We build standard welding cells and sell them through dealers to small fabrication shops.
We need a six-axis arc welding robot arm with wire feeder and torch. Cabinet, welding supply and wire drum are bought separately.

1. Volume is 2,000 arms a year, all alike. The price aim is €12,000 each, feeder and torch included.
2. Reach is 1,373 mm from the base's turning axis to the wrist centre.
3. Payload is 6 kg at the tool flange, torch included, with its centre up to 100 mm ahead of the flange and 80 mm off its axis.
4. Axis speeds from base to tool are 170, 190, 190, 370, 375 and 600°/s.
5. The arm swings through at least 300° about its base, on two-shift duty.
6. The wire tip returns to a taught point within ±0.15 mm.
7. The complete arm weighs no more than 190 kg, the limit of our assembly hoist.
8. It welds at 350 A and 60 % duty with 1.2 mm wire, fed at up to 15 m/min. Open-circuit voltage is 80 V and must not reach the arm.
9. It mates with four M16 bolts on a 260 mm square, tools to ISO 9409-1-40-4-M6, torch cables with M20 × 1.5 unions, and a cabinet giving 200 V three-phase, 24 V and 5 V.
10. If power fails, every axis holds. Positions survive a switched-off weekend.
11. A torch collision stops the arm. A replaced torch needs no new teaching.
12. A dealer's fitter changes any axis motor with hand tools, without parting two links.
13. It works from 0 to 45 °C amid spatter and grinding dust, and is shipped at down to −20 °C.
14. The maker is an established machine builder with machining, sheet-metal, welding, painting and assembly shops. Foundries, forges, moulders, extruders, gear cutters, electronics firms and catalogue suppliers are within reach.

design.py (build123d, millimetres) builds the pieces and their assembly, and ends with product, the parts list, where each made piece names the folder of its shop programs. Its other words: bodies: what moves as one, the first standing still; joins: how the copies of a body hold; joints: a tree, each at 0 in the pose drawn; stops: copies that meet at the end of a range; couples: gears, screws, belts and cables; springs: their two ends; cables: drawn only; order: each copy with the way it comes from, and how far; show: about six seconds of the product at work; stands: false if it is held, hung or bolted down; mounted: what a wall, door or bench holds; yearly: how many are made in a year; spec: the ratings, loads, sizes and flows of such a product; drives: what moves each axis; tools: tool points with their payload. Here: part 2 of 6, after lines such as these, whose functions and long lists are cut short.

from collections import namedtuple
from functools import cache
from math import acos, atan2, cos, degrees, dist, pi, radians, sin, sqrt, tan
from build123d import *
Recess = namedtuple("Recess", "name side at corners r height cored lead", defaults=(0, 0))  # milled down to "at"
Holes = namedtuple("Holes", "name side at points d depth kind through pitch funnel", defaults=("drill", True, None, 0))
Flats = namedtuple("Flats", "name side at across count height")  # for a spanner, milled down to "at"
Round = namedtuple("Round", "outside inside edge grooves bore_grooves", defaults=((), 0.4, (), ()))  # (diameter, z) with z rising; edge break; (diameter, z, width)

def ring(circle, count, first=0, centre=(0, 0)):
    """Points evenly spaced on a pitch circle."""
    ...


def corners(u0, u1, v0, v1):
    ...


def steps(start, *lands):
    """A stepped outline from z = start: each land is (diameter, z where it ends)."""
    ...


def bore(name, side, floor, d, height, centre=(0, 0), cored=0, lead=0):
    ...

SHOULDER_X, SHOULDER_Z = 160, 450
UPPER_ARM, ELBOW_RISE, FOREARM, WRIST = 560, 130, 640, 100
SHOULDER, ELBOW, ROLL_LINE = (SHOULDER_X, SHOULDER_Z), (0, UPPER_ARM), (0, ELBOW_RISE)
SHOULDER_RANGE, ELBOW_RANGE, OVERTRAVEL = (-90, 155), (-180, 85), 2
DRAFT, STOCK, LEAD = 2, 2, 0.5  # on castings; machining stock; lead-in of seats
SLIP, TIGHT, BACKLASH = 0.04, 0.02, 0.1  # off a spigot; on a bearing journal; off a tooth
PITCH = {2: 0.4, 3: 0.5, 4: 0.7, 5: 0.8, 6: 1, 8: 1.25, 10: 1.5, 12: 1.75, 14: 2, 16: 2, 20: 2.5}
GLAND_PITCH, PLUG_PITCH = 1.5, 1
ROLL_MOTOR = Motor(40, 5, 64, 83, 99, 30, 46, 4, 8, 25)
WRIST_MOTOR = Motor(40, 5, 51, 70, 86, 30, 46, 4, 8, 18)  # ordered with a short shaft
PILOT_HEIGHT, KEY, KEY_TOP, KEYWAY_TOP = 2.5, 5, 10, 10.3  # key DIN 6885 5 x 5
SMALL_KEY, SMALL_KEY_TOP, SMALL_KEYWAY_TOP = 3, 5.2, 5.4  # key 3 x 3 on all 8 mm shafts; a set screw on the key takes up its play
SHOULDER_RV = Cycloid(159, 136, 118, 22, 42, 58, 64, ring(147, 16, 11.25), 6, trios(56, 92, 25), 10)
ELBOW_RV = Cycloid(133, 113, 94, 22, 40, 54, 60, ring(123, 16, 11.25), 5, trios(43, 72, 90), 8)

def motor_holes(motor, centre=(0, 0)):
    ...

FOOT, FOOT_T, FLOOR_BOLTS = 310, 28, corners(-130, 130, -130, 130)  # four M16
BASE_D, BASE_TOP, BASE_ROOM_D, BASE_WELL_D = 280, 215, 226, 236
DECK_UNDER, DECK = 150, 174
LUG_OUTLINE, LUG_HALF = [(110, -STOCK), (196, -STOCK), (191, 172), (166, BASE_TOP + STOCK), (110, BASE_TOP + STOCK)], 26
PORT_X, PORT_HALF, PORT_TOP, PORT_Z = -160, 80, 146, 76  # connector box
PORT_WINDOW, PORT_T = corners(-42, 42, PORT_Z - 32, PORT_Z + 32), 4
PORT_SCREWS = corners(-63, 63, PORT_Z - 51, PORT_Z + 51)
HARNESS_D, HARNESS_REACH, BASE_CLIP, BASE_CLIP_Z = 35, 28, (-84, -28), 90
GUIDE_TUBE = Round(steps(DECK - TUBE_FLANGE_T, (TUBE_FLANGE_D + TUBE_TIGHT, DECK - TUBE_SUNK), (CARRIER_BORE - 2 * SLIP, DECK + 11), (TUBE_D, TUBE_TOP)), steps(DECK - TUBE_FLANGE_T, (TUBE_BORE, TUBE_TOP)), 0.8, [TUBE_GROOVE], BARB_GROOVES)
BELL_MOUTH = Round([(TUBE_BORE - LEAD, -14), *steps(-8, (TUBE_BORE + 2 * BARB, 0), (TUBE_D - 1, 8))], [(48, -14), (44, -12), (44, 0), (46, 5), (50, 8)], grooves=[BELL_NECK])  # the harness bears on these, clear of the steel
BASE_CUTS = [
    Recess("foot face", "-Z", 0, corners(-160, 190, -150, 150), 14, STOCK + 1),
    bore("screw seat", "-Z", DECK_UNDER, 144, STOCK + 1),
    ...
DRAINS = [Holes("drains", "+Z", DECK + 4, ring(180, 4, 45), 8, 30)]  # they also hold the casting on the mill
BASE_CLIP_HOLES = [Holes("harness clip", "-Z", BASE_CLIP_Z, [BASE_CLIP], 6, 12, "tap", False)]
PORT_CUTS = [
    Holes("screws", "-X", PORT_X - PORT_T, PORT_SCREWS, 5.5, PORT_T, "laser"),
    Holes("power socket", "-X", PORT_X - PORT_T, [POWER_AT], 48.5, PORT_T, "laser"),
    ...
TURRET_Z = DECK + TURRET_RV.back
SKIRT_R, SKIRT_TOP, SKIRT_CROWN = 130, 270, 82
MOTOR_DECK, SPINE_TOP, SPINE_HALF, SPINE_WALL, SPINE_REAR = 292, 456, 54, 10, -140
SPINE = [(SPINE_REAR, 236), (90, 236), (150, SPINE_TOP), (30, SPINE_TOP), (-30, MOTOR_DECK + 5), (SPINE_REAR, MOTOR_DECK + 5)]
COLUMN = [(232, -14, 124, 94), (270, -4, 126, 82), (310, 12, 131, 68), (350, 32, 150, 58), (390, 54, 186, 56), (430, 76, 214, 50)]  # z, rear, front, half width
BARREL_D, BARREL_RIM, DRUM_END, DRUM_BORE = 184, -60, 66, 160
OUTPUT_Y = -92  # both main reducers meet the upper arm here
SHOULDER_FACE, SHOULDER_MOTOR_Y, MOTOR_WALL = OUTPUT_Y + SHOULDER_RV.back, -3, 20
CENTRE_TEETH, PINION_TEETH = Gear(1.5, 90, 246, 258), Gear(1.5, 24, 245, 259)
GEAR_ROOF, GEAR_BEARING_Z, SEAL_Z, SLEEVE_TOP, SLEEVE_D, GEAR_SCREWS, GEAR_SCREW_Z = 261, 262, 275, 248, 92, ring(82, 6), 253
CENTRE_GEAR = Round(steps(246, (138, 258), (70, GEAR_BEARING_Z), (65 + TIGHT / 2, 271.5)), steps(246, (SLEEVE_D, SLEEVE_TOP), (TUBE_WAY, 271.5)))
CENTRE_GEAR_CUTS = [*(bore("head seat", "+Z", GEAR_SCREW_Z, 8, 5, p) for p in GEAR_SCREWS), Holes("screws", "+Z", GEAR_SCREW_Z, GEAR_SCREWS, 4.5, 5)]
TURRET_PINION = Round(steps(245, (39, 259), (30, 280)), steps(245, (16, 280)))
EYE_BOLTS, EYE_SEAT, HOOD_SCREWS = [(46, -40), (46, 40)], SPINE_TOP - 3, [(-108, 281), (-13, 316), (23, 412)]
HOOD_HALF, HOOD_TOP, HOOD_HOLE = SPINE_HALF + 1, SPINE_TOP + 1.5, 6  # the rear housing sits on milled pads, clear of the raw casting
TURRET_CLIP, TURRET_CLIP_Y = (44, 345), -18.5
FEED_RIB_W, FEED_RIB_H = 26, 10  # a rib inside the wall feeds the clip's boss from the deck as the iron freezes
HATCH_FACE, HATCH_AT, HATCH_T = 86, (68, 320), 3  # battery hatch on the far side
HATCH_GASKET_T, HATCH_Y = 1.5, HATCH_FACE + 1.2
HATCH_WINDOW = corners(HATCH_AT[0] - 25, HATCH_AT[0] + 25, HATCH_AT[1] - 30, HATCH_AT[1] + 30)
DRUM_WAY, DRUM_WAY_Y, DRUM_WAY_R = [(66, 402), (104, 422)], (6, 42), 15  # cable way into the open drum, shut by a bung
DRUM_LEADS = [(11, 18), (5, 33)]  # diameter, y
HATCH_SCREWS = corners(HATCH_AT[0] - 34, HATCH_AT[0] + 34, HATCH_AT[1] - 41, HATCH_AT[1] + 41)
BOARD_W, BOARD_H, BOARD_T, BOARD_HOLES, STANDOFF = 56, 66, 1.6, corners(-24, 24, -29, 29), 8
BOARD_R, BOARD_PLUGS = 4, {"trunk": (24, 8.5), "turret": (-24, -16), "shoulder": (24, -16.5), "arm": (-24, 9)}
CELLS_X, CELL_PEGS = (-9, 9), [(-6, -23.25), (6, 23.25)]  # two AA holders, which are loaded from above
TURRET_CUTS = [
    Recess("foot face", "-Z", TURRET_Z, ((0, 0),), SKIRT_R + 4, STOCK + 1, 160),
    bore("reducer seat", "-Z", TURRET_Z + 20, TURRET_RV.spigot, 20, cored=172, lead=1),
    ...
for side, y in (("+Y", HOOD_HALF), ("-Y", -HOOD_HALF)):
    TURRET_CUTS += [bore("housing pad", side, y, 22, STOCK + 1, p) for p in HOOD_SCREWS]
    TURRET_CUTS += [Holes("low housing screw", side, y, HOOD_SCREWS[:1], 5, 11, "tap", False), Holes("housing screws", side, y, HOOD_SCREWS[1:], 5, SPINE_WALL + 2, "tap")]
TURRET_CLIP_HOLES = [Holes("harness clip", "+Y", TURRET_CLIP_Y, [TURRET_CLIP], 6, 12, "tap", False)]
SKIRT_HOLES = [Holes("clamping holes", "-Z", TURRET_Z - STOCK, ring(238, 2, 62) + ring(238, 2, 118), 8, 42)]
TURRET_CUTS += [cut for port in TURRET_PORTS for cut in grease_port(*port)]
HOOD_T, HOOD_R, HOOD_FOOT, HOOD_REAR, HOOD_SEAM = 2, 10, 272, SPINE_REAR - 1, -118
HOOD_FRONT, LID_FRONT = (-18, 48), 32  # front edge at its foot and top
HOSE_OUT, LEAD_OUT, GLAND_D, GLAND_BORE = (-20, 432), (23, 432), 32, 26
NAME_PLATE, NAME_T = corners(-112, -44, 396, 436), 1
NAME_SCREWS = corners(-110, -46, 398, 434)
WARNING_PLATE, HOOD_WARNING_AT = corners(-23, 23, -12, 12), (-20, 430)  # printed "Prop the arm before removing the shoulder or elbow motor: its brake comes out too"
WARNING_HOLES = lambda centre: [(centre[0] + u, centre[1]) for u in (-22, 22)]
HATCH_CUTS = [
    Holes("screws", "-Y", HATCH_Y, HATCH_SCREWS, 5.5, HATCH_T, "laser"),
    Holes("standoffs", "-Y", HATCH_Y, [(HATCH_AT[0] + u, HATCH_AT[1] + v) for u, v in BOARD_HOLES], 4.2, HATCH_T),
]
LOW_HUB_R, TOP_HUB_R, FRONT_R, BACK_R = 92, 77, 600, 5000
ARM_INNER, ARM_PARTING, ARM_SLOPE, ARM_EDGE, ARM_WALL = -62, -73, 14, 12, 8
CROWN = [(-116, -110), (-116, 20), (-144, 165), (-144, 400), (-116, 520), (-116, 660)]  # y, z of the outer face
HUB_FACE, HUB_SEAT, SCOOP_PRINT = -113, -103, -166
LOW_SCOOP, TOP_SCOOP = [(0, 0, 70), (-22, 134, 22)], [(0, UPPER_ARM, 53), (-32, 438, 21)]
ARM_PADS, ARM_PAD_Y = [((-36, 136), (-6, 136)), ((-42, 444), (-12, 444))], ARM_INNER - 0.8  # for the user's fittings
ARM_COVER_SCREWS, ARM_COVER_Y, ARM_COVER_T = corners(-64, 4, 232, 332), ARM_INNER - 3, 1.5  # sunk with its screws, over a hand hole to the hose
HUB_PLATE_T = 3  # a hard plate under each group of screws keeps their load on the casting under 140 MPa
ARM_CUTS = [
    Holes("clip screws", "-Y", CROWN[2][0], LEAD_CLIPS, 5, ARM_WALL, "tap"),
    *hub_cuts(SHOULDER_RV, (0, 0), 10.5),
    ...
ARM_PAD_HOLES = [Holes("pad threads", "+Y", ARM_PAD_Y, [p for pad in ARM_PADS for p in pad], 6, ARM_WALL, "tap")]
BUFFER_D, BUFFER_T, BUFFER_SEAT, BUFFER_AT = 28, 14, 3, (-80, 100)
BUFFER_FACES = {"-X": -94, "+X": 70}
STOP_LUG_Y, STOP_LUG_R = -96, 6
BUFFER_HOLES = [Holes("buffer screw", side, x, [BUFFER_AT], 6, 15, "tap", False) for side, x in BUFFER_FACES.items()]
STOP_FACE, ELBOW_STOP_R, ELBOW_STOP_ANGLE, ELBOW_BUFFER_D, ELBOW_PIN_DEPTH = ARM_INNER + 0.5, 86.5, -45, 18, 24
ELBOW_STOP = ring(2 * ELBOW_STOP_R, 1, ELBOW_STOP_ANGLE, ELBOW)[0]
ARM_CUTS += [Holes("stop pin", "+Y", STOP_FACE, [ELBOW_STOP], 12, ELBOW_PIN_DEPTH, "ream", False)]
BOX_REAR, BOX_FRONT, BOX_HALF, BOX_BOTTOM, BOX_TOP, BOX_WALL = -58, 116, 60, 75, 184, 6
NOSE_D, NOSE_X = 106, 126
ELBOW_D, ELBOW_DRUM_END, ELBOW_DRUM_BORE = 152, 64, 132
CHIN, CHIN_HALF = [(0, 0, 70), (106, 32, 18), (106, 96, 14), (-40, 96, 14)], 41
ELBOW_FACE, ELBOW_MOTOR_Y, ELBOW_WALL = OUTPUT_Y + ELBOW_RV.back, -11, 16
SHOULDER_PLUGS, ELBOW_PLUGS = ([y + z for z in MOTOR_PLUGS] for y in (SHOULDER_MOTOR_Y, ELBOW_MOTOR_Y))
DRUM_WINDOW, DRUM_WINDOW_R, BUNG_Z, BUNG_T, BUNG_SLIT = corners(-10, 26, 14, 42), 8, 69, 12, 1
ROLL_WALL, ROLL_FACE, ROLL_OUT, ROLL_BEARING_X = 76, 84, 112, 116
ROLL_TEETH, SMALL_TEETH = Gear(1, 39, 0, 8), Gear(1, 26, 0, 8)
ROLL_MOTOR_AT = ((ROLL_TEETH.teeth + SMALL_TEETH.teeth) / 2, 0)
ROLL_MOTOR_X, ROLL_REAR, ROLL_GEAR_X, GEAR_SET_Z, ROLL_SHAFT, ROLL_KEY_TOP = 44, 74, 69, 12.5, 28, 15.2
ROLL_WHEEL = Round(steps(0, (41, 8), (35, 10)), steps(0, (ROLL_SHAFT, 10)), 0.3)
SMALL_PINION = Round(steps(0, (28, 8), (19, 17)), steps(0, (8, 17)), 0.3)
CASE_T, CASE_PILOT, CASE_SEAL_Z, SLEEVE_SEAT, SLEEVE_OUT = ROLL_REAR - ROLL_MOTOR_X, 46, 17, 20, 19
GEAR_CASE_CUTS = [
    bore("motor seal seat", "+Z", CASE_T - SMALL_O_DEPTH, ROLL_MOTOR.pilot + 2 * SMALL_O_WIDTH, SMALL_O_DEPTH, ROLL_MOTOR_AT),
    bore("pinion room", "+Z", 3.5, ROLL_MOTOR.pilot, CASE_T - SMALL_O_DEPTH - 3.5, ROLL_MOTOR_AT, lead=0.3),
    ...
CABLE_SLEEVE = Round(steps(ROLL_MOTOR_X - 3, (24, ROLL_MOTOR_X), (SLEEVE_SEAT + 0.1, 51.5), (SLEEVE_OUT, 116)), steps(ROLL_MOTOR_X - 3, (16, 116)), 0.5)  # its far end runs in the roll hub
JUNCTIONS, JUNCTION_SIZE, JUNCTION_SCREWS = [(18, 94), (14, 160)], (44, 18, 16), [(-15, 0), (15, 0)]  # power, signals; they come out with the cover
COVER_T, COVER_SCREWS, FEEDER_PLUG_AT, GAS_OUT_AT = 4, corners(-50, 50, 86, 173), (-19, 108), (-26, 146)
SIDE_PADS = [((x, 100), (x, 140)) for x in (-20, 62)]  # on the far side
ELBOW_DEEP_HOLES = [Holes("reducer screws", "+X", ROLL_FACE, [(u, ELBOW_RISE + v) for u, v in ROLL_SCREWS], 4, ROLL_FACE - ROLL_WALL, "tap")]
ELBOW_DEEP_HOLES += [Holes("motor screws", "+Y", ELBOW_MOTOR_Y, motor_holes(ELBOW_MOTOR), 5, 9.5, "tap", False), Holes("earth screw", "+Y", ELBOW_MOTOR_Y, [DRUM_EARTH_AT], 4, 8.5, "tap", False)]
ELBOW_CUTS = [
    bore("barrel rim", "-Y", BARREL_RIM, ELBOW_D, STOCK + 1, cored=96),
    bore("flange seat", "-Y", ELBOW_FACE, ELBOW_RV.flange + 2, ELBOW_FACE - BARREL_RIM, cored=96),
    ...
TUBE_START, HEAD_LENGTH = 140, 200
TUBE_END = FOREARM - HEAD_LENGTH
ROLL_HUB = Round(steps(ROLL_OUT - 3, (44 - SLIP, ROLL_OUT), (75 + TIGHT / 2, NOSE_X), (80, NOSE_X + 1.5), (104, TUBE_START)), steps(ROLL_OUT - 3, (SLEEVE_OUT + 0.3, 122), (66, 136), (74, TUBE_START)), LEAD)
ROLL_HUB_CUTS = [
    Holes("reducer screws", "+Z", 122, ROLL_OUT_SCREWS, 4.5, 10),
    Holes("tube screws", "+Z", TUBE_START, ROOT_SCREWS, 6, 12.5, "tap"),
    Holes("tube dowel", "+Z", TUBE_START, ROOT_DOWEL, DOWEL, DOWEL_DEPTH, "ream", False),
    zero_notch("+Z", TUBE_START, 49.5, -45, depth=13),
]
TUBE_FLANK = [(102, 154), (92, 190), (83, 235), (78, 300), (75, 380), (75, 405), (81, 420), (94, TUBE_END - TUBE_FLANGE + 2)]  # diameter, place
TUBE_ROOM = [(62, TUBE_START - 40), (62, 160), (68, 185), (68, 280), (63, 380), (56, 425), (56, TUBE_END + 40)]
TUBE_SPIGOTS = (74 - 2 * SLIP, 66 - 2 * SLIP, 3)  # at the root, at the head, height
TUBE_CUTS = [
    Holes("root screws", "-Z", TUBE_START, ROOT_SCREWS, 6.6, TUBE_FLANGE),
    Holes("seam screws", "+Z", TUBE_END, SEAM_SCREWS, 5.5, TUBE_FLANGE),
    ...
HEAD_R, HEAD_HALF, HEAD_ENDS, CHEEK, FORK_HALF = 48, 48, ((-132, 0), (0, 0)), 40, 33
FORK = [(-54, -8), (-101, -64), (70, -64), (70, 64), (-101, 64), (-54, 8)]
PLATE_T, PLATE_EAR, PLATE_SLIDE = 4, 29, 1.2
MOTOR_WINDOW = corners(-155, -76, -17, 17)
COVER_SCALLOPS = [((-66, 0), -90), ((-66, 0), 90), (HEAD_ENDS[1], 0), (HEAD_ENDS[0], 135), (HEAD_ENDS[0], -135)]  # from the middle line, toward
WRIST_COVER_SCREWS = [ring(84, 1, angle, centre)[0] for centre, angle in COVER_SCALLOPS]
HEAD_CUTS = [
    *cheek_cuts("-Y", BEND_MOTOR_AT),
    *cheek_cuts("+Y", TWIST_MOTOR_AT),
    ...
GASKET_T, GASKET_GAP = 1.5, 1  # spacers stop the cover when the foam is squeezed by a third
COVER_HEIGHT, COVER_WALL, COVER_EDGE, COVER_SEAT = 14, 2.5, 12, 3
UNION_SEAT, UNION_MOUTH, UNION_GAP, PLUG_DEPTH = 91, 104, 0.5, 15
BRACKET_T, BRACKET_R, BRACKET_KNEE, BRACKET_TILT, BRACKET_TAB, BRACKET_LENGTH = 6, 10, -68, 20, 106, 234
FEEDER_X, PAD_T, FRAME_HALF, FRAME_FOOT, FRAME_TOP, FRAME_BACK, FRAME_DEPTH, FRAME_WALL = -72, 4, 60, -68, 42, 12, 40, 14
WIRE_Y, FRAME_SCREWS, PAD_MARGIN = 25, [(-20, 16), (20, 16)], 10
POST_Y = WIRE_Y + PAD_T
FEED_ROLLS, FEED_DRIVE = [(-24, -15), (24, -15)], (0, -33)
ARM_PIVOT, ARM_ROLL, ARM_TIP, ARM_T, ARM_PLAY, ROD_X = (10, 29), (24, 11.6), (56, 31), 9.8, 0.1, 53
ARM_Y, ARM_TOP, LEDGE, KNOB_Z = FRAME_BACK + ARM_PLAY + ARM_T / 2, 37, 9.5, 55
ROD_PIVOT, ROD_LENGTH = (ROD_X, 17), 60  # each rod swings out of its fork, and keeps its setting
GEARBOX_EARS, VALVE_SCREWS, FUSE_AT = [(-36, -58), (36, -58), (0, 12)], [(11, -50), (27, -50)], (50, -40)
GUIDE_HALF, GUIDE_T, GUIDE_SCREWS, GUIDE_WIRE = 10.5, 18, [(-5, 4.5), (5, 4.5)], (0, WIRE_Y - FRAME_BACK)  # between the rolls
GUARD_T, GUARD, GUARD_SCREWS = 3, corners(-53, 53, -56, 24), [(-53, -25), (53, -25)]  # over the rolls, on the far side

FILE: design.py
FRAME_CUTS = [
    Recess("back face", "-Y", 0, corners(-54, 54, -62, 34), 12, 2),
    Holes("gearbox screws", "-Y", 0, GEARBOX_EARS[:2], 6, 12, "tap", False),
    Holes("fuse screw", "-Y", 0, [FUSE_AT], 4, 9, "tap", False),
    bore("pilot ring seat", "-Y", 5, 28, 5, FEED_DRIVE, lead=LEAD),
    Holes("top gearbox screw", "+Y", FRAME_BACK, GEARBOX_EARS[2:], 6, FRAME_BACK, "tap"),
    Recess("floor", "+Y", FRAME_BACK, corners(-37.5, 37.5, -45.5, 30), 8.5, FRAME_DEPTH - FRAME_BACK, 60),
    Recess("arm floor", "+Y", FRAME_BACK, corners(-64, 64, LEDGE + 8.5, 36), 8.5, FRAME_DEPTH - FRAME_BACK),
    Recess("floor middle", "+Y", FRAME_BACK, corners(-30, 30, -38, 20), 8.5, 2),
    *(Recess("cup room", "+Y", FRAME_BACK - 2, ((s * (ROD_X - 3), FRAME_TOP - 1), (s * FRAME_HALF, FRAME_TOP - 1)), 6, 2) for s in (-1, 1)),
    bore("shaft way", "+Y", 4, 22, FRAME_BACK - 4, FEED_DRIVE),
    Holes("guide screws", "+Y", FRAME_BACK, GUIDE_SCREWS, 3, FRAME_BACK, "tap"),
    Holes("axles", "+Y", FRAME_BACK, FEED_ROLLS + [(-ARM_PIVOT[0], ARM_PIVOT[1]), ARM_PIVOT], 6, FRAME_BACK, "tap"),
    Holes("guard screws", "+Y", FRAME_DEPTH, GUARD_SCREWS, 4, 10, "tap", False),
    Recess("foot face", "-Z", FRAME_FOOT, corners(-58, 58, 4, 34), 11, 4),
    Holes("foot screws", "-Z", FRAME_FOOT, FRAME_SCREWS, 6, FRAME_WALL, "tap"),
    Recess("outlet face", "+X", FRAME_HALF, corners(4, 34, -64, 38), 11, 4),
    Holes("outlet", "+X", FRAME_HALF, [(WIRE_Y, 0)], 12, FRAME_WALL, "tap"),
    Holes("valve screws", "+X", FRAME_HALF, VALVE_SCREWS, 4, 8, "tap", False),
    Recess("inlet face", "-X", -FRAME_HALF, corners(4, 34, -64, 38), 11, 4),
    bore("thread relief", "-X", 5 - FRAME_HALF, 13, 5, (WIRE_Y, 0)),
    Holes("inlet", "-X", 5 - FRAME_HALF, [(WIRE_Y, 0)], 12, FRAME_WALL - 5, "tap"),
    Holes("rod pivots", "+Y", FRAME_BACK, [(-ROD_X, ROD_PIVOT[1]), ROD_PIVOT], 5, FRAME_BACK, "tap"),
]
PRESSURE_ARM_CUTS = [
    Holes("pivot", "+Z", ARM_T / 2, [ARM_PIVOT], 8, ARM_T, "ream"),
    Holes("roll screw", "-Z", -ARM_T / 2, [ARM_ROLL], 8, ARM_T, "tap"),
    bore("eye room", "+Z", -ARM_T / 2 - 0.5, 17, ARM_T + 0.5, ROD_PIVOT),
    Recess("fork", "+Y", 16, ((ROD_X - 3, 0), (ROD_X + 11, 0)), 3.2, ARM_TOP - 16),
]
KNOB = Round([(13, 0), (15, 4), (15, 24), (11, 28)], steps(0, (6, 14), (6.5, 28)), 0.3)
CUP_FLOOR, CUP_LIFT = 2, 3
SPRING_CUP = Round([(10, 0), (13, 1.5), (13, KNOB_Z - ARM_TOP - CUP_LIFT)], steps(0, (6.2, CUP_FLOOR), (10.8, KNOB_Z - ARM_TOP - CUP_LIFT)), 0.2)
SPRING_D, SPRING_WIRE, SPRING_COILS, SPRING_FREE = 10.4, 1.8, 4, 18.3  # 97 N, which the arm makes 300 N on the wire; the two vees then pull 210 N
SPRING_FITTED = KNOB_Z - ARM_TOP - CUP_FLOOR
LUG_T, PLUG_X, PLUG_LENGTH = 3, 76, 118
TORCH_SOCKET = Round([(5, 40), (9, 48), *steps(48, (12, FRAME_HALF + LUG_T), (24, PLUG_X - UNION_GAP), (20, PLUG_X + PLUG_DEPTH))], steps(40, (3, 60), (4.5, PLUG_X + PLUG_DEPTH)))
SOCKET_FLATS = [Flats("hexagon", "+Z", PLUG_X - 10, 21, 6, 10)]
INLET_GUIDE = Round([(5, 40), (9, 48), *steps(48, (12, FRAME_HALF), (18, 70))], steps(40, (3, 70)))
INLET_FLATS = [Flats("spanner flats", "+Z", 63, 16, 2, 7)]
BUSH_HEAD = 3
FOOT_BUSH = Round([(9.6, -BRACKET_T), (9.8, 0), *steps(0, (16, BUSH_HEAD))], [(6.4, -BRACKET_T), (6.2, BUSH_HEAD)], 0)
POST_T, POST_R, POST_HALF, WIRE_Z = 6, 10, 15, PAD_T - FRAME_FOOT
POST_PATH = [(-164, POST_T / 2), (-224, POST_T / 2), (-224, WIRE_Z - 28), (-340, WIRE_Z - 28), (-340, WIRE_Z + 14)]
POST_CUTS = [Holes("coupling", "-X", POST_PATH[-1][0] - POST_T / 2, [(POST_Y, WIRE_Z)], 12.4, POST_T)]
POST_SCREWS = [(-176, WIRE_Y), (-196, WIRE_Y)]
ROD_D, ROD_R, ROD_START, ROD_LEGS, ROD_BENDS, ROD_FOOT_T = 10, 25, 58, (32, 169, 45), (42, -27), 4
ROD_THREAD = 30
RING_T, RING_RISE, RING_BORE = 20, 22, 21
RING_HALF, RING_SEAT, RING_SCREWS = 20, RING_RISE + 7, [(-15.5, RING_T / 2), (15.5, RING_T / 2)]  # split, so that the torch cable is laid in
RING_EYE = bore("cable eye", "+Z", -0.5, RING_BORE, RING_T + 0.5, (0, RING_RISE))
RING_CUTS = [Holes("rod", "-Z", 0, [(0, 0)], ROD_D, RING_T, "tap"), RING_EYE, Holes("cap screws", "+Y", RING_RISE, RING_SCREWS, 4, 10.5, "tap", False)]
RING_CAP_CUTS = [RING_EYE, *(Recess("head seat", "+Y", RING_SEAT, ((u, v), (1.3 * u, v)), 3.8, 9) for u, v in RING_SCREWS), Holes("screws", "+Y", RING_SEAT, RING_SCREWS, 4.5, RING_SEAT - RING_RISE)]

# ---------------------------------------------------------------- sketches and features

ADD, CUT = Mode.ADD, Mode.SUBTRACT


def way(side):
    return Vector([side[-1] == a for a in "XYZ"]) * (-1 if side[0] == "-" else 1)


def level(side, at):
    """The plane square to that axis, with the other two coordinates as its own."""
    return {"X": Plane.YZ.offset(at), "Y": Plane.XZ.offset(-at), "Z": Plane.XY.offset(at)}[side[-1]]


def seat(side, at, point=(0, 0), turn=0):
    """A place on a face, with z pointing out of it."""
    plane = level(side, at)
    return Location(Plane(plane.from_local_coords(point), plane.x_dir, way(side))) * Rot(0, 0, turn)


def grown(points, r):
    return [(u, v, r) for u, v in points]


def band(circles, inset=0):
    """The outline that a taut band takes round circles (u, v, radius), listed anticlockwise."""
    circles = [(u, v, r - inset) for u, v, r in circles]
    pairs = list(zip(circles, circles[1:] + circles[:1]))
    on = lambda c, a: (c[0] + c[2] * cos(a), c[1] + c[2] * sin(a))
    with BuildSketch() as sketch:
        if len(circles) == 1:
            with Locations(circles[0][:2]):
                Circle(circles[0][2])
        else:
            normals = [atan2(b[1] - a[1], b[0] - a[0]) - acos((a[2] - b[2]) / dist(a[:2], b[:2])) for a, b in pairs]
            with BuildLine():
                for k, (a, b) in enumerate(pairs):
                    before, after = normals[k - 1], normals[k]
                    ThreePointArc(on(a, before), on(a, before + (after - before) % (2 * pi) / 2), on(a, after))
                    Line(on(a, after), on(b, after))
            make_face()
    return sketch.sketch


def disc(d, centre=(0, 0)):
    return band([(*centre, d / 2)])


def outline(points, radius=0, rounded=None):
    """A polygon, with all its corners rounded or those named."""
    with BuildSketch() as sketch:
        Polygon(*points, align=None)
        if radius:
            fillet([v for v in sketch.vertices() if any(dist((v.X, v.Y), p) < 0.01 for p in rounded or points)], radius)
    return sketch.sketch


def strip(path, t, r):
    """The section of sheet, t thick, bent at inside radius r along its middle line."""
    headings = [atan2(b[1] - a[1], b[0] - a[0]) for a, b in zip(path, path[1:])]
    turns = [0] + [(b - a + pi) % (2 * pi) - pi for a, b in zip(headings, headings[1:])] + [0]
    flank = lambda s: [(u - s * sin(h + k / 2) / cos(k / 2), v + s * cos(h + k / 2) / cos(k / 2)) for (u, v), h, k in zip(path, headings[:1] + headings, turns)]
    left, right = flank(t / 2), flank(-t / 2)
    with BuildSketch() as sketch:
        Polygon(*right, *left[::-1], align=None)
        for a, b, turn in list(zip(left, right, turns))[1:-1]:
            for corner, radius in zip((a, b) if turn > 0 else (b, a), (r, r + t)):
                fillet(sketch.vertices().sort_by_distance((*corner, 0))[0], radius)
    return sketch.sketch


def slab(sketch, axis, start, end, mode=ADD):
    return extrude(level(axis, start) * sketch, abs(end - start), dir=way(axis[-1]) * (1 if end > start else -1), mode=mode)


def drafted(circles, axis, *levels, parting=0, angle=DRAFT, mode=ADD):
    """A cast body through the levels, which narrows away from its parting."""
    return loft([level(axis, at) * band(circles, abs(at - parting) * tan(radians(angle))) for at in levels], ruled=True, mode=mode)


def spun(points, axis="Z", centre=(0, 0), mode=ADD):
    """A full body of revolution through (diameter, place on the axis)."""
    half = [(0, points[0][1])] * (points[0][0] > 0) + [(d / 2, z) for d, z in points] + [(0, points[-1][1])] * (points[-1][0] > 0)
    place = seat(axis, 0, centre)
    return revolve(place * (Plane.XZ * outline(half)), Axis(place.position, way(axis)), mode=mode)


def section(shape):
    """Half the section of a turned piece as (radius, z), anticlockwise, with its square outer edges broken."""
    inside = shape.inside or [(0, shape.outside[0][1]), (0, shape.outside[-1][1])]
    loop, points = [Vector(d / 2, z) for d, z in [*shape.outside, *inside[::-1]]], []
    for a, b, c in zip(loop[-1:] + loop, loop, loop[1:] + loop[:1]):
        come, go = (b - a).normalized(), (c - b).normalized()
        broken = shape.edge and b.X and come.cross(go).Z > 0.99 and min((b - a).length, (c - b).length) > 2.2 * shape.edge
        points += [b - come * shape.edge, b + go * shape.edge] if broken else [b]
    return [(p.X, p.Y) for p in points]


def turned(shape):
    revolve(Plane.XZ * outline(section(shape)), Axis.Z)
    for d, z, width in shape.grooves:
        slab(disc(2 * d) - disc(d), "Z", z - width / 2, z + width / 2, CUT)
    for d, z, width in shape.bore_grooves:
        slab(disc(d), "Z", z - width / 2, z + width / 2, CUT)


def pilot(holes):
    """Diameter and full depth of the drill that opens these holes."""
    pitch = holes.pitch or PITCH.get(holes.d)
    if holes.kind == "tap":
        return round(holes.d - pitch + 0.01, 1), holes.depth + (2 if holes.through else 2.5) * pitch
    if holes.kind == "ream":
        return holes.d - (0.2 if holes.d < 13 else 0.5), holes.depth + (2 if holes.through else 1)
    return holes.d, holes.depth + 0.3 * holes.through


def spanner_outline(flats):
    half = flats.across / 2
    return ring(flats.across / cos(pi / 6), 6) if flats.count == 6 else corners(-half, half, -1.5 * half, 1.5 * half)


def machine(cuts):
    """Takes the milled recesses and the holes out of the piece being built."""
    for cut in cuts:
        out = -1 if cut.side[0] == "-" else 1
        if isinstance(cut, Flats):
            slab(disc(4 * cut.across) - outline(spanner_outline(cut)), cut.side, cut.at, cut.at + out * cut.height, CUT)
            continue
        if isinstance(cut, Recess):
            top = cut.at + out * cut.height
            if cut.lead:
                spun([(2 * cut.r, cut.at), (2 * cut.r, top - out * cut.lead), (2 * (cut.r + cut.lead), top)], cut.side[1], cut.corners[0], CUT)
            else:
                slab(band(grown(cut.corners, cut.r)), cut.side, cut.at, top, CUT)
            continue
        d, depth = pilot(cut)
        full = [(cut.d, -depth)] if cut.through or d == cut.d else [(cut.d, -cut.depth), (d, -cut.depth)]
        mouth = [(cut.funnel, 0), (cut.d, (cut.d - cut.funnel) / 2 / tan(radians(30)))] if cut.funnel else [(cut.d, 0)]
        tool = spun([*mouth, *full, *[(d, -depth)] * (d < cut.d), (0, -depth - 0.3 * d)], mode=Mode.PRIVATE)
        add([seat(cut.side, cut.at, p) * tool for p in cut.points], mode=CUT)


def cut_teeth(gear):
    """Involute teeth of 20 degrees, the first on +x."""
    pitch_r = gear.module * gear.teeth / 2
    base, root, tip = pitch_r * cos(radians(20)), pitch_r + (gear.shift - 1.25) * gear.module, pitch_r + (gear.shift + 1.05) * gear.module
    involute = lambda r: tan(acos(min(base / r, 1))) - acos(min(base / r, 1))
    half = lambda r: (gear.module * (pi / 2 + 2 * gear.shift * tan(radians(20))) - BACKLASH) / (2 * pitch_r) + involute(pitch_r) - involute(r)
    flank = lambda r, s: (r * cos(pi / gear.teeth - half(r)), s * r * sin(pi / gear.teeth - half(r)))
    foot = max(root, base)
    with BuildSketch() as gap:
        with BuildLine():
            for s in (1, -1):
                ThreePointArc(flank(foot, s), flank(pitch_r, s), flank(tip, s))
                if foot > root:
                    Line(flank(root, s), flank(foot, s))
            Line(flank(root, 1), flank(root, -1))
            Polyline(flank(tip, 1), (tip + gear.module, 0), flank(tip, -1))
        make_face()
    tool = slab(gap.sketch, "Z", gear.start, gear.end, Mode.PRIVATE)
    add([Rot(0, 0, 360 * (k + 0.5) / gear.teeth) * tool for k in range(gear.teeth)], mode=CUT)


def set_hole(hub_d, z):
    return [Holes("set screw", "+X", hub_d / 2, [(0, z)], 3, hub_d / 2 - SMALL_KEY_TOP, "tap")]


def add_key(start, end, width=SMALL_KEY, top=SMALL_KEY_TOP):
    slab(band(grown([(0, start + width / 2), (0, end - width / 2)], width / 2)), "X", top - width, top)


def cut_keyway(start, end, width=SMALL_KEY, top=SMALL_KEYWAY_TOP):
    slab(outline(corners(0, top, -width / 2, width / 2)), "Z", start, end, CUT)


def keyed_gear(shape, gear, cuts=(), **keyway):
    with BuildPart() as wheel:
        turned(shape)
        machine(cuts)
        cut_teeth(gear)
        cut_keyway(shape.inside[0][1], shape.inside[-1][1], **keyway)
    return wheel.part


def turned_piece(shape, cuts=(), gear=None):
    with BuildPart() as piece:
        turned(shape)
        machine(cuts)
        if gear:
            cut_teeth(gear)
    return piece.part


def cast_piece(body, cores, cuts):
    with BuildPart() as piece:
        add(body)
        for core in cores:
            add(core, mode=CUT)
        machine(cuts)
    return piece.part


def end_edges(builder, axis, *ends):
    return [e for k in ends for e in builder.faces().sort_by(axis)[k].edges()]


# ---------------------------------------------------------------- base


@cache
def base_body():
    with BuildPart() as port:
        drafted(grown(corners(PORT_X - 2, -60, 10 - PORT_HALF, PORT_HALF - 10), 14), "Z", -STOCK, PORT_TOP, parting=-STOCK)
        fillet(end_edges(port, Axis.Z, -1), 7)
    with BuildPart() as lug:
        drafted(grown(corners(100, 220, 12 - LUG_HALF, LUG_HALF - 12), 12), "Z", -STOCK, BASE_TOP + STOCK, parting=-STOCK)
        slab(outline(LUG_OUTLINE), "Y", -40, 40, Mode.INTERSECT)
    with BuildPart() as body:
        drafted(grown(FLOOR_BOLTS, FOOT / 2 - FLOOR_BOLTS[2][0]), "Z", -STOCK, FOOT_T, parting=-STOCK)
        fillet(end_edges(body, Axis.Z, -1), 4)
        spun([(BASE_D + 12, FOOT_T - 1), (BASE_D, FOOT_T + 6), (BASE_D - 10, BASE_TOP - 4), (BASE_D - 20, BASE_TOP + STOCK)])
        add(port.part)
        add(lug.part)
    return body.part


@cache
def base_cores():
    with BuildPart() as room:
        spun([(BASE_ROOM_D - 4, -40), (BASE_ROOM_D, -STOCK), (BASE_ROOM_D - 6, DECK_UNDER - 14), (BASE_ROOM_D - 30, DECK_UNDER - STOCK)])
        slab(band(grown(PORT_WINDOW, 14)), "X", PORT_X - 10, -60)
        spun([(20, BASE_CLIP_Z), (26, DECK_UNDER)], "Z", BASE_CLIP, CUT)
        drafted(grown(corners(PORT_X - 40, PORT_X - 11.6, -90, 90), 10), "Z", -STOCK, PORT_TOP + 6, parting=-STOCK, angle=1.1)
    with BuildPart() as well:
        spun([(BASE_WELL_D - 12, DECK + 4), (BASE_WELL_D - 2, DECK + 9), (BASE_WELL_D + 2, BASE_TOP + 2 * STOCK)])
    return room.part, well.part


def make_base():
    return cast_piece(base_body(), base_cores(), DRAINS + BASE_CLIP_HOLES + BASE_CUTS)


def make_connector_plate():
    with BuildPart() as plate:
        slab(band(grown(PORT_SCREWS, 9)), "X", PORT_X - PORT_T, PORT_X)
        machine(PORT_CUTS)
    return plate.part


def make_guide_tube():
    return turned_piece(GUIDE_TUBE)


def make_bell_mouth():
    return turned_piece(BELL_MOUTH)


# ---------------------------------------------------------------- turret


def column_section(z, rear, front, half):
    """A full oval, between an ellipse and a rectangle."""
    full = lambda c: abs(c) ** 0.75 * (1 if c > 0 else -1)
    with BuildSketch(Plane.XY.offset(z)) as sketch:
        with BuildLine():
            Spline([((rear + front) / 2 + (front - rear) / 2 * full(round(u, 9)), half * full(round(v, 9))) for u, v in ring(2, 16, 180)], periodic=True)
        make_face()
    return sketch.sketch


def stop_lug():
    """Corners of the turret's lug, whose two faces lie square to the arm's buffers where these meet them."""
    inset, half = STOP_LUG_R + BUFFER_AT[0] * tan(radians(1.5)), BUFFER_D / 2
    face = lambda angle, x, z: (Pos(SHOULDER_X, 0, SHOULDER_Z) * Rot(0, angle, 0) * Pos(x, 0, BUFFER_AT[1] + z)).position
    back = [face(SHOULDER_RANGE[0] - OVERTRAVEL, BUFFER_FACES["-X"] - BUFFER_T - inset, z) for z in (-half, half)]
    front = [face(SHOULDER_RANGE[1] + OVERTRAVEL, BUFFER_FACES["+X"] + BUFFER_T + inset, z) for z in (half, -half)]
    corner = Axis(back[0], back[1] - back[0]).intersect(Axis(front[0], front[1] - front[0]))
    return grown([(p.X, p.Z) for p in (front[0], corner, back[1], back[1] - Vector(0, 0, 16))], STOP_LUG_R)


@cache
def turret_body():
    with BuildPart() as spine:
        extrude(Plane.XZ * outline(SPINE), SPINE_HALF, both=True, taper=1.5)
        flanks = end_edges(spine, Axis.Y, 0, -1)
        fillet([e for e in flanks if e.center().X < SPINE_REAR + 5], 12)
    with BuildPart() as body:
        with BuildSketch(Plane.XZ):
            with BuildLine():
                Polyline((SKIRT_CROWN, SKIRT_TOP), (0, SKIRT_TOP + 3), (0, TURRET_Z - STOCK), (SKIRT_R, TURRET_Z - STOCK), (SKIRT_R, 234))
                RadiusArc((SKIRT_CROWN, SKIRT_TOP), (SKIRT_R, 234), 56)
            make_face()
        revolve(axis=Axis.Z)
        add(spine.part)
        loft([column_section(*row) for row in COLUMN])
        drafted([(*SHOULDER, BARREL_D / 2)], "Y", BARREL_RIM - STOCK, 0, DRUM_END + STOCK, angle=1.5)
        drafted(grown(HATCH_SCREWS, 11), "Y", 0, HATCH_FACE + STOCK, angle=1.5)
        drafted(stop_lug(), "Y", 0, STOP_LUG_Y, angle=1.5)
        for pad in grown(HOOD_SCREWS, 9):
            drafted([pad], "Y", -HOOD_HALF - STOCK, 0, HOOD_HALF + STOCK)
        drafted([(-158, 226, 5), (-120, 226, 5), (-120, 256, 5), (-158, 240, 5)], "Y", -9, 0, 9)  # stop dog
    return body.part


@cache
def turret_cores():
    inner = SPINE_HALF - SPINE_WALL
    with BuildPart() as gears:
        spun([(2 * SKIRT_R - 20, TURRET_Z - 34), (2 * SKIRT_R + 10, TURRET_Z - 30), (2 * SKIRT_R + 10, TURRET_Z - 3), (2 * SKIRT_R - 6, TURRET_Z - 1.5), (176, TURRET_Z - 1.5), (176, TURRET_Z + 17), (144, TURRET_Z + 18), (144, GEAR_ROOF - 6), (136, GEAR_ROOF - STOCK)])
    with BuildPart() as room:
        drafted([(-110, MOTOR_DECK + 14, 12), (100, MOTOR_DECK + 14, 12), (130, 380, 12), (100, 420, 12), (-110, 420, 12)], "Y", -inner, 0, inner)
        slab(disc(BARREL_D, SHOULDER), "Y", -60, 60, CUT)
        spun([(24, -inner - 1), (18, TURRET_CLIP_Y)], "Y", TURRET_CLIP, CUT)
        drafted(grown([TURRET_CLIP, (TURRET_CLIP[0], MOTOR_DECK)], FEED_RIB_W / 2), "Y", -inner - 1, FEED_RIB_H - inner, parting=-inner - 1, mode=CUT)
        spun([(DRUM_BORE - 10, SHOULDER_MOTOR_Y + STOCK), (DRUM_BORE, SHOULDER_MOTOR_Y + 7), (DRUM_BORE, DRUM_END + STOCK), (DRUM_BORE - 4, DRUM_END + 36)], "Y", SHOULDER)
        slab(band(grown(DRUM_WAY, DRUM_WAY_R)), "Y", *DRUM_WAY_Y)
        drafted(grown(HATCH_WINDOW, 7), "Y", inner - 8, HATCH_FACE + 24, parting=inner - 8)
    with BuildPart() as reducer:
        spun([(126, BARREL_RIM - 36), (130, BARREL_RIM - STOCK), (130, -30), (122, SHOULDER_MOTOR_Y - MOTOR_WALL - STOCK)], "Y", SHOULDER)
    return gears.part, room.part, reducer.part


def make_turret():
    return cast_piece(turret_body(), turret_cores(), SKIRT_HOLES + TURRET_CLIP_HOLES + TURRET_CUTS)


def make_centre_gear():
    return turned_piece(CENTRE_GEAR, CENTRE_GEAR_CUTS, CENTRE_TEETH)


def make_turret_pinion():
    return keyed_gear(TURRET_PINION, PINION_TEETH, width=KEY, top=KEYWAY_TOP)


def hood_side(rear):
    return outline([(rear, HOOD_FOOT), (HOOD_FRONT[0], HOOD_FOOT), (HOOD_FRONT[1], HOOD_TOP), (rear, HOOD_TOP)])


def make_rear_housing():
    x, y = HOOD_REAR - HOOD_T / 2, HOOD_HALF + HOOD_T / 2
    with BuildPart() as housing:
        slab(strip([(HOOD_FRONT[1] + 1, -y), (x, -y), (x, y), (HOOD_SEAM, y)], HOOD_T, HOOD_R), "Z", HOOD_FOOT, HOOD_TOP)
        slab(hood_side(HOOD_REAR - 10), "Y", -70, 70, Mode.INTERSECT)
        machine([
            Holes("screws", "-Y", -HOOD_HALF - HOOD_T, HOOD_SCREWS, HOOD_HOLE, HOOD_T),
            Holes("name plate", "-Y", -HOOD_HALF - HOOD_T, NAME_SCREWS, 3.4, HOOD_T),
            Holes("elbows", "-X", HOOD_REAR - HOOD_T, [HOSE_OUT, LEAD_OUT], GLAND_D + 0.4, HOOD_T),
        ])
    return housing.part


def make_housing_side():
    with BuildPart() as side:
        slab(hood_side(HOOD_SEAM), "Y", HOOD_HALF, HOOD_HALF + HOOD_T)
        machine([
            Holes("screws", "+Y", HOOD_HALF + HOOD_T, HOOD_SCREWS, HOOD_HOLE, HOOD_T),
            Holes("warning plate", "+Y", HOOD_HALF + HOOD_T, WARNING_HOLES(HOOD_WARNING_AT), 3.4, HOOD_T),
        ])
    return side.part


def make_housing_lid():
    plan = corners(HOOD_REAR - HOOD_T, LID_FRONT, -HOOD_HALF - HOOD_T, HOOD_HALF + HOOD_T)
    with BuildPart() as lid:
        slab(outline(plan, HOOD_R + HOOD_T, [plan[0], plan[3]]), "Z", HOOD_TOP, HOOD_TOP + HOOD_T)
    return lid.part


def make_name_plate():
    with BuildPart() as plate:
        slab(band(grown(NAME_PLATE, 4)), "Y", -HOOD_HALF - HOOD_T - NAME_T, -HOOD_HALF - HOOD_T)
        machine([Holes("screws", "+Y", -HOOD_HALF - HOOD_T, NAME_SCREWS, 3.4, NAME_T)])
    return plate.part


def make_warning_plate():
    with BuildPart() as plate:
        slab(band(grown(WARNING_PLATE, 4)), "Z", 0, NAME_T)
        machine([Holes("screws", "+Z", NAME_T, WARNING_HOLES((0, 0)), 3.4, NAME_T)])
    return plate.part


def make_battery_hatch():
    with BuildPart() as hatch:
        slab(band(grown(HATCH_SCREWS, 8)), "Y", HATCH_Y, HATCH_Y + HATCH_T)
        machine(HATCH_CUTS)
    return hatch.part


def make_hatch_gasket():
    with BuildPart() as gasket:
        slab(band(grown(HATCH_SCREWS, 8)) - band(grown(HATCH_WINDOW, 6)), "Z", 0, HATCH_GASKET_T)
        machine([Holes("screws", "+Z", HATCH_GASKET_T, HATCH_SCREWS, 5.5, HATCH_GASKET_T)])
    return gasket.part


def bung(plan, r, leads):
    """Foam, a little larger than its way, and slit so that its leads (diameter, place) are laid in."""
    with BuildPart() as foam:
        slab(band(grown(plan, r)), "Z", 0, BUNG_T)
        slab(outline(corners(-BUNG_SLIT / 2, BUNG_SLIT / 2, leads[0][1], 60)) + [disc(d, (0, y)) for d, y in leads], "Z", 0, BUNG_T, CUT)
    return foam.part


TURRET_BUNG = (corners(-DRUM_WAY_R, DRUM_WAY_R, *DRUM_WAY_Y), 0.8, DRUM_LEADS)


def make_drum_bung():
    return bung(*TURRET_BUNG)


def make_encoder_board():
    with BuildPart() as board:
        with BuildSketch():
            RectangleRounded(BOARD_W, BOARD_H, BOARD_R)
            with Locations(*BOARD_HOLES):
                Circle(1.6, mode=CUT)
            with Locations(*((x + u, v) for x in CELLS_X for u, v in CELL_PEGS)):
                Circle(1.3, mode=CUT)
        extrude(amount=BOARD_T)
    return board.part


# ---------------------------------------------------------------- upper arm


def arm_outline(inset):
    """Two hubs, joined by a hollow front edge and a slightly full back."""
    low, top = Vector(0, 0), Vector(ELBOW)

    def flank(radius, hollow):
        a, b = radius + hollow * LOW_HUB_R, radius + hollow * TOP_HUB_R
        rise = (a * a - b * b + UPPER_ARM**2) / (2 * UPPER_ARM)
        centre = Vector(sqrt(a * a - rise * rise), rise)
        return [centre + (p - centre).normalized() * (radius + hollow * inset) for p in (low, top / 2, top)]

    front, back = flank(FRONT_R, 1), flank(BACK_R, -1)
    with BuildSketch() as sketch:
        with BuildLine():
            ThreePointArc(*front)
            ThreePointArc(front[2], top + Vector(0, TOP_HUB_R - inset), back[2])
            ThreePointArc(*back[::-1])
            ThreePointArc(back[0], Vector(0, inset - LOW_HUB_R), front[0])
        make_face()
    return sketch.sketch


def arm_form(wall):
    """The arm's sloping flanks under its crowned outer face, a wall's thickness in from the skin."""
    slope = tan(radians(ARM_SLOPE))
    crown = [(y + wall, z) for y, z in CROWN]
    with BuildPart() as form:
        rows = ((ARM_INNER - wall, 0.6), (ARM_PARTING, 0), (ARM_PARTING - 80, 80 * slope))
        loft([level("Y", y) * arm_outline(wall + inset) for y, inset in rows], ruled=True)
        slab(outline([(0, crown[0][1]), (0, crown[-1][1]), *crown[::-1]], 200, crown[1:-1]), "X", -120, 120, Mode.INTERSECT)
        outer = [e for f in form.faces() if f.normal_at().Y < -0.8 for e in f.edges()]
        fillet([e for e in outer if sum(e.is_same(k) for k in outer) == 1], ARM_EDGE - wall)
    return form.part


def buffer_boss(x):
    """A solid pad in the arm's flank, whose face lies at x."""
    inward, half, z = -x / abs(x), BUFFER_D / 2 - 1, BUFFER_AT[1]
    with BuildPart() as boss:
        plan = corners(*sorted((x + 4 * inward, x + 22 * inward)), z - half, z + half)
        drafted(grown(plan, 4), "Y", ARM_INNER - 3.5, ARM_PARTING, BUFFER_AT[0] - half - 5, parting=ARM_PARTING, angle=1)
        fillet(end_edges(boss, Axis.Y, 0), 3)
    return boss.part


@cache
def arm_body():
    with BuildPart() as body:
        add(arm_form(0))
        fillet(end_edges(body, Axis.Y, -1), 3)
        spun([(25, STOP_FACE), (28, ARM_PARTING + 0.2), (25, ARM_PARTING - 19), (10, ARM_PARTING - 26)], "Y", ELBOW_STOP)
        for x in BUFFER_FACES.values():
            add(buffer_boss(x))
        for (x0, z), (x1, _) in ARM_PADS:
            drafted(grown(corners(x0 - 4, x1 + 4, z - 6, z + 6), 7), "Y", ARM_INNER + 1, ARM_PAD_Y, parting=ARM_INNER + 1, angle=20, mode=CUT)
        for rv, centre in ((SHOULDER_RV, (0, 0)), (ELBOW_RV, ELBOW)):
            spun([(rv.carrier - 8, OUTPUT_Y + STOCK), (rv.carrier - 3, -84), (rv.spigot - 4, -83), (rv.spigot, -76), (rv.flange - 4, -75), (rv.flange, ARM_INNER + 1)], "Y", centre, CUT)
    return body.part


@cache
def arm_cores():
    with BuildPart() as room:
        add(arm_form(ARM_WALL))
        for r, centre in ((LOW_HUB_R, (0, 0)), (TOP_HUB_R, ELBOW)):
            slab(disc(2 * r - 4, centre), "Y", -160, 0, CUT)
        slab(outline(corners(-100, 100, -160, 0)), "Z", UPPER_ARM - 68, UPPER_ARM + 100, CUT)
        slab(disc(30, ELBOW_STOP), "Y", ARM_PARTING - 22, 0, CUT)
        for x in BUFFER_FACES.values():
            add(buffer_boss(x), mode=CUT)
        for scoop in (LOW_SCOOP, TOP_SCOOP):
            drafted(scoop, "Y", HUB_FACE, SCOOP_PRINT, parting=HUB_FACE)
    return (room.part,)


def make_upper_arm():
    return cast_piece(arm_body(), arm_cores(), ARM_PAD_HOLES + BUFFER_HOLES + ARM_CUTS)


def make_arm_cover():
    with BuildPart() as cover:
        slab(band(grown(ARM_COVER_SCREWS, 6)), "Y", ARM_COVER_Y, ARM_COVER_Y + ARM_COVER_T)
        machine([Holes("screws", "-Y", ARM_COVER_Y, ARM_COVER_SCREWS, 3.4, ARM_COVER_T)])
    return cover.part


def hub_plate(rv):
    with BuildPart() as plate:
        slab(band(grown(rv.out_holes[:3], rv.out_screw)), "Y", HUB_SEAT - HUB_PLATE_T, HUB_SEAT)
        machine([Holes("screws", "+Y", HUB_SEAT, rv.out_holes[:3], rv.out_screw + 0.5, HUB_PLATE_T)])
    return plate.part


def make_shoulder_hub_plate():
    return hub_plate(SHOULDER_RV)


def make_elbow_hub_plate():
    return hub_plate(ELBOW_RV)


# ---------------------------------------------------------------- elbow housing


def pedestal():
    """Between barrel and box; its two radial flanks are the elbow's stops."""
    r = 8
    aside = ELBOW_BUFFER_D / 2 + r - 46 * tan(radians(DRAFT))
    flank = lambda limit, s, reach: Vector(reach, s * aside).rotate(Axis.Z, ELBOW_STOP_ANGLE + limit + s * OVERTRAVEL)
    front, rear = [flank(ELBOW_RANGE[1], 1, reach) for reach in (60, 96)], [flank(ELBOW_RANGE[0], -1, reach) for reach in (92, 60)]
    return grown([(p.X, p.Y) for p in (*front, Vector(42, 92), Vector(-42, 92), *rear)], r)

@cache
def elbow_body():
    with BuildPart() as chin:
        drafted(CHIN, "Y", -CHIN_HALF, 0, CHIN_HALF)
        fillet(end_edges(chin, Axis.Y, 0, -1), 5)
    with BuildPart() as body:
        drafted(grown(corners(BOX_REAR - 20, BOX_FRONT - 13, BOX_BOTTOM + 14, BOX_TOP - 12.5), 16), "Y", -BOX_HALF, 0, BOX_HALF)
        fillet(end_edges(body, Axis.Y, 0, -1), 10)
        add(chin.part)
        drafted(pedestal(), "Y", 1.5 - BOX_HALF, 0, BOX_HALF - 1.5)
        drafted([(0, 0, ELBOW_D / 2)], "Y", BARREL_RIM - STOCK, 0, ELBOW_DRUM_END + STOCK, angle=1.5)
        spun([(NOSE_D, BOX_FRONT - 16), (NOSE_D, NOSE_X + 1), (80, NOSE_X + STOCK)], "X", ROLL_LINE)
        for pad in SIDE_PADS:
            drafted(grown(pad, 10), "Y", BOX_HALF - 1, BOX_HALF + 5, parting=BOX_HALF - 1, angle=15)
    return body.part


@cache
def elbow_cores():
    inner = BOX_HALF - BOX_WALL
    with BuildPart() as room:
        slab(band(CHIN, BOX_WALL + 1), "Y", 9 - CHIN_HALF, CHIN_HALF - 7)
        slab(disc(ELBOW_D - 4), "Y", -50, 50, CUT)
        slab(outline(corners(ROLL_WALL - 2, 130, BOX_BOTTOM, 130)), "Y", -50, 50, CUT)
        slab(outline(corners(-80, 20, 0, 130)), "Y", -50, 50, CUT)
        slab(band(grown(corners(22 - inner, inner - 22, 104, 150), 22)), "X", BOX_REAR - 10, ROLL_WALL)
        drafted(grown(corners(BOX_REAR - 40, BOX_REAR - 6, BOX_BOTTOM - 4, BOX_TOP + 8), 5), "Y", -70, 0, 70)
        spun([(64, ROLL_WALL - 5), (64, ROLL_FACE + STOCK), (86, ROLL_FACE + STOCK), (86, NOSE_X + 26), (0, NOSE_X + 30)], "X", ROLL_LINE)
        spun([(104, BARREL_RIM - 30), (108, BARREL_RIM - STOCK), (108, ELBOW_MOTOR_Y - ELBOW_WALL - STOCK), (38, ELBOW_MOTOR_Y - ELBOW_WALL - STOCK), (38, ELBOW_MOTOR_Y + STOCK), (ELBOW_DRUM_BORE - 8, ELBOW_MOTOR_Y + STOCK), (ELBOW_DRUM_BORE, ELBOW_MOTOR_Y + 6), (ELBOW_DRUM_BORE, ELBOW_DRUM_END + STOCK), (ELBOW_DRUM_BORE - 4, ELBOW_DRUM_END + 30)], "Y")
        slab(band(grown(DRUM_WINDOW, DRUM_WINDOW_R)), "Z", 55, 95)  # cable way into the drum
    return (room.part,)


def make_elbow_housing():
    return cast_piece(elbow_body(), elbow_cores(), ELBOW_CUTS + ELBOW_DEEP_HOLES)


ELBOW_BUNG = (DRUM_WINDOW, DRUM_WINDOW_R + 1.5, [(8, ELBOW_PLUGS[0]), (3.5, sum(ELBOW_PLUGS) / 2), (4.5, ELBOW_PLUGS[1])])


def make_cable_bung():
    return bung(*ELBOW_BUNG)


ELBOW_COVER_CUTS = [
    Holes("screws", "-X", BOX_REAR - COVER_T, COVER_SCREWS, 4.5, COVER_T, "laser"),
    Holes("feeder plug", "-X", BOX_REAR - COVER_T, [FEEDER_PLUG_AT], 25, COVER_T, "tap", True, GLAND_PITCH),
    Holes("gas coupling", "-X", BOX_REAR - COVER_T, [GAS_OUT_AT], 12, COVER_T, "tap", True, GLAND_PITCH),
    Holes("junction screws", "-X", BOX_REAR - COVER_T, [(y + u, z + v) for y, z in JUNCTIONS for u, v in JUNCTION_SCREWS], 4.5, COVER_T, "laser"),
]


def make_elbow_cover():
    with BuildPart() as cover:
        slab(band(grown(COVER_SCREWS, 8)), "X", BOX_REAR - COVER_T, BOX_REAR)
        machine(ELBOW_COVER_CUTS)
    return cover.part


def gear_case_outline():
    screws = motor_holes(ROLL_MOTOR, ROLL_MOTOR_AT)
    return band([(0, 0, 35), (*screws[3], 4.5), (*screws[0], 4.5)])


def make_roll_gear_case():
    with BuildPart() as case:
        slab(gear_case_outline(), "Z", 0, CASE_T)
        machine(GEAR_CASE_CUTS)
    return case.part


def make_cable_sleeve():
    return turned_piece(CABLE_SLEEVE)


PINION_CUTS, ROLL_KEYWAY_TOP = set_hole(SMALL_PINION.outside[-1][0], GEAR_SET_Z), ROLL_KEY_TOP + 0.2


def make_roll_wheel():
    return keyed_gear(ROLL_WHEEL, ROLL_TEETH, top=ROLL_KEYWAY_TOP)


def make_small_pinion():
    return keyed_gear(SMALL_PINION, SMALL_TEETH, PINION_CUTS)


# ---------------------------------------------------------------- forearm


def make_roll_hub():
    return turned_piece(ROLL_HUB, ROLL_HUB_CUTS)


def tube_body(ends):
    """The forearm's flowing flank between two ends, each a list of (diameter, place) from the axis outward."""
    half = lambda points: [(d / 2, z) for d, z in points]
    with BuildPart() as body:
        with BuildSketch(Plane.XZ.rotated((0, 0, 45))):
            with BuildLine():
                Spline(half(TUBE_FLANK))
                Polyline(half([TUBE_FLANK[0], *ends[0][::-1], *ends[1], TUBE_FLANK[-1]]))
            make_face()
        revolve(axis=Axis.Z)
    return body.part


def tube_ends():
    root, head, height = TUBE_SPIGOTS
    end = lambda d, z, s, rim: [(0, z + s * height), (d - 2 * LEAD, z + s * height), (d, z + s * (height - LEAD)), (d, z), (rim, z)]
    return end(root, TUBE_START, -1, TUBE_FLANK[0][0]), end(head, TUBE_END, 1, TUBE_FLANK[-1][0])


@cache
def tube_cores():
    with BuildPart() as room:
        spun(TUBE_ROOM)
    return (room.part,)


def make_forearm_tube():
    return cast_piece(tube_body(tube_ends()), tube_cores(), TUBE_CUTS)


@cache
def head_body():
    with BuildPart() as body:
        drafted(grown(HEAD_ENDS, HEAD_R), "Y", -HEAD_HALF - STOCK, 0, HEAD_HALF + STOCK)
        spun([(50, -HEAD_LENGTH - STOCK), (94, -HEAD_LENGTH - 1), (94, 14 - HEAD_LENGTH), (84, 24 - HEAD_LENGTH), (76, HEAD_ENDS[0][0])], "X")
        for s in (1, -1):
            drafted(grown(HEAD_ENDS, 37), "Y", s * (HEAD_HALF + 3), s * (CHEEK + 1.5), parting=s * (HEAD_HALF + 3), angle=8, mode=CUT)
    return body.part


@cache
def head_cores():
    with BuildPart() as room:
        slab(band([(*HEAD_ENDS[0], HEAD_R - 7), (-93, -33, 8), (-65, 0, 8), (-93, 33, 8)]), "Y", 8 - CHEEK, CHEEK - 8)
        spun([(0, -HEAD_LENGTH - 34), (56, -HEAD_LENGTH - 30), (56, HEAD_ENDS[0][0])], "X")
        drafted(grown(MOTOR_WINDOW, 5.5), "Y", -HEAD_HALF - 20, 0, HEAD_HALF + 20)
    with BuildPart() as fork:
        extrude(Plane.XZ * outline(FORK), FORK_HALF, both=True, taper=DRAFT)
    return room.part, fork.part


def make_forearm_head():
    return cast_piece(head_body(), head_cores(), HEAD_CUTS)


@cache
def cover_form(wall):
    """The long wrist cover, or the room under it."""
    with BuildPart() as form:
        drafted(grown(HEAD_ENDS, HEAD_R - 2 - wall), "Z", 0, COVER_HEIGHT - wall, angle=22)
        fillet(end_edges(form, Axis.Z, -1), COVER_EDGE - wall)
        for screw, (centre, angle) in zip(WRIST_COVER_SCREWS, COVER_SCALLOPS):
            drafted(grown([screw, *ring(110, 1, angle, centre)], 5.6 + wall), "Z", COVER_HEIGHT, -1 if wall else COVER_SEAT, parting=COVER_HEIGHT, angle=5, mode=CUT)
    return form.part


COVER_CUTS = [Holes("screws", "+Z", COVER_SEAT, WRIST_COVER_SCREWS, 4.5, COVER_SEAT)]


def make_wrist_cover():
    return cast_piece(cover_form(0), [cover_form(COVER_WALL)], COVER_CUTS)


GASKET_OUT, GASKET_IN, GASKET_HOLE = HEAD_R - 1, 36, 6.3


def make_cover_gasket():
    with BuildPart() as gasket:
        slab(band(grown(HEAD_ENDS, GASKET_OUT)), "Z", 0, GASKET_T)
        slab(band(grown(HEAD_ENDS, GASKET_IN)), "Z", 0, GASKET_T, CUT)
        machine([Holes("screws", "+Z", GASKET_T, WRIST_COVER_SCREWS, GASKET_HOLE, GASKET_T)])
    return gasket.part


WRIST_PLATE_CUTS = [
    Holes("motor pilot", "+Z", PLATE_T, [(0, 0)], WRIST_MOTOR.pilot + 0.2, PLATE_T, "laser"),
    Holes("motor screws", "+Z", PLATE_T, motor_holes(WRIST_MOTOR), 4, PLATE_T, "tap"),
]
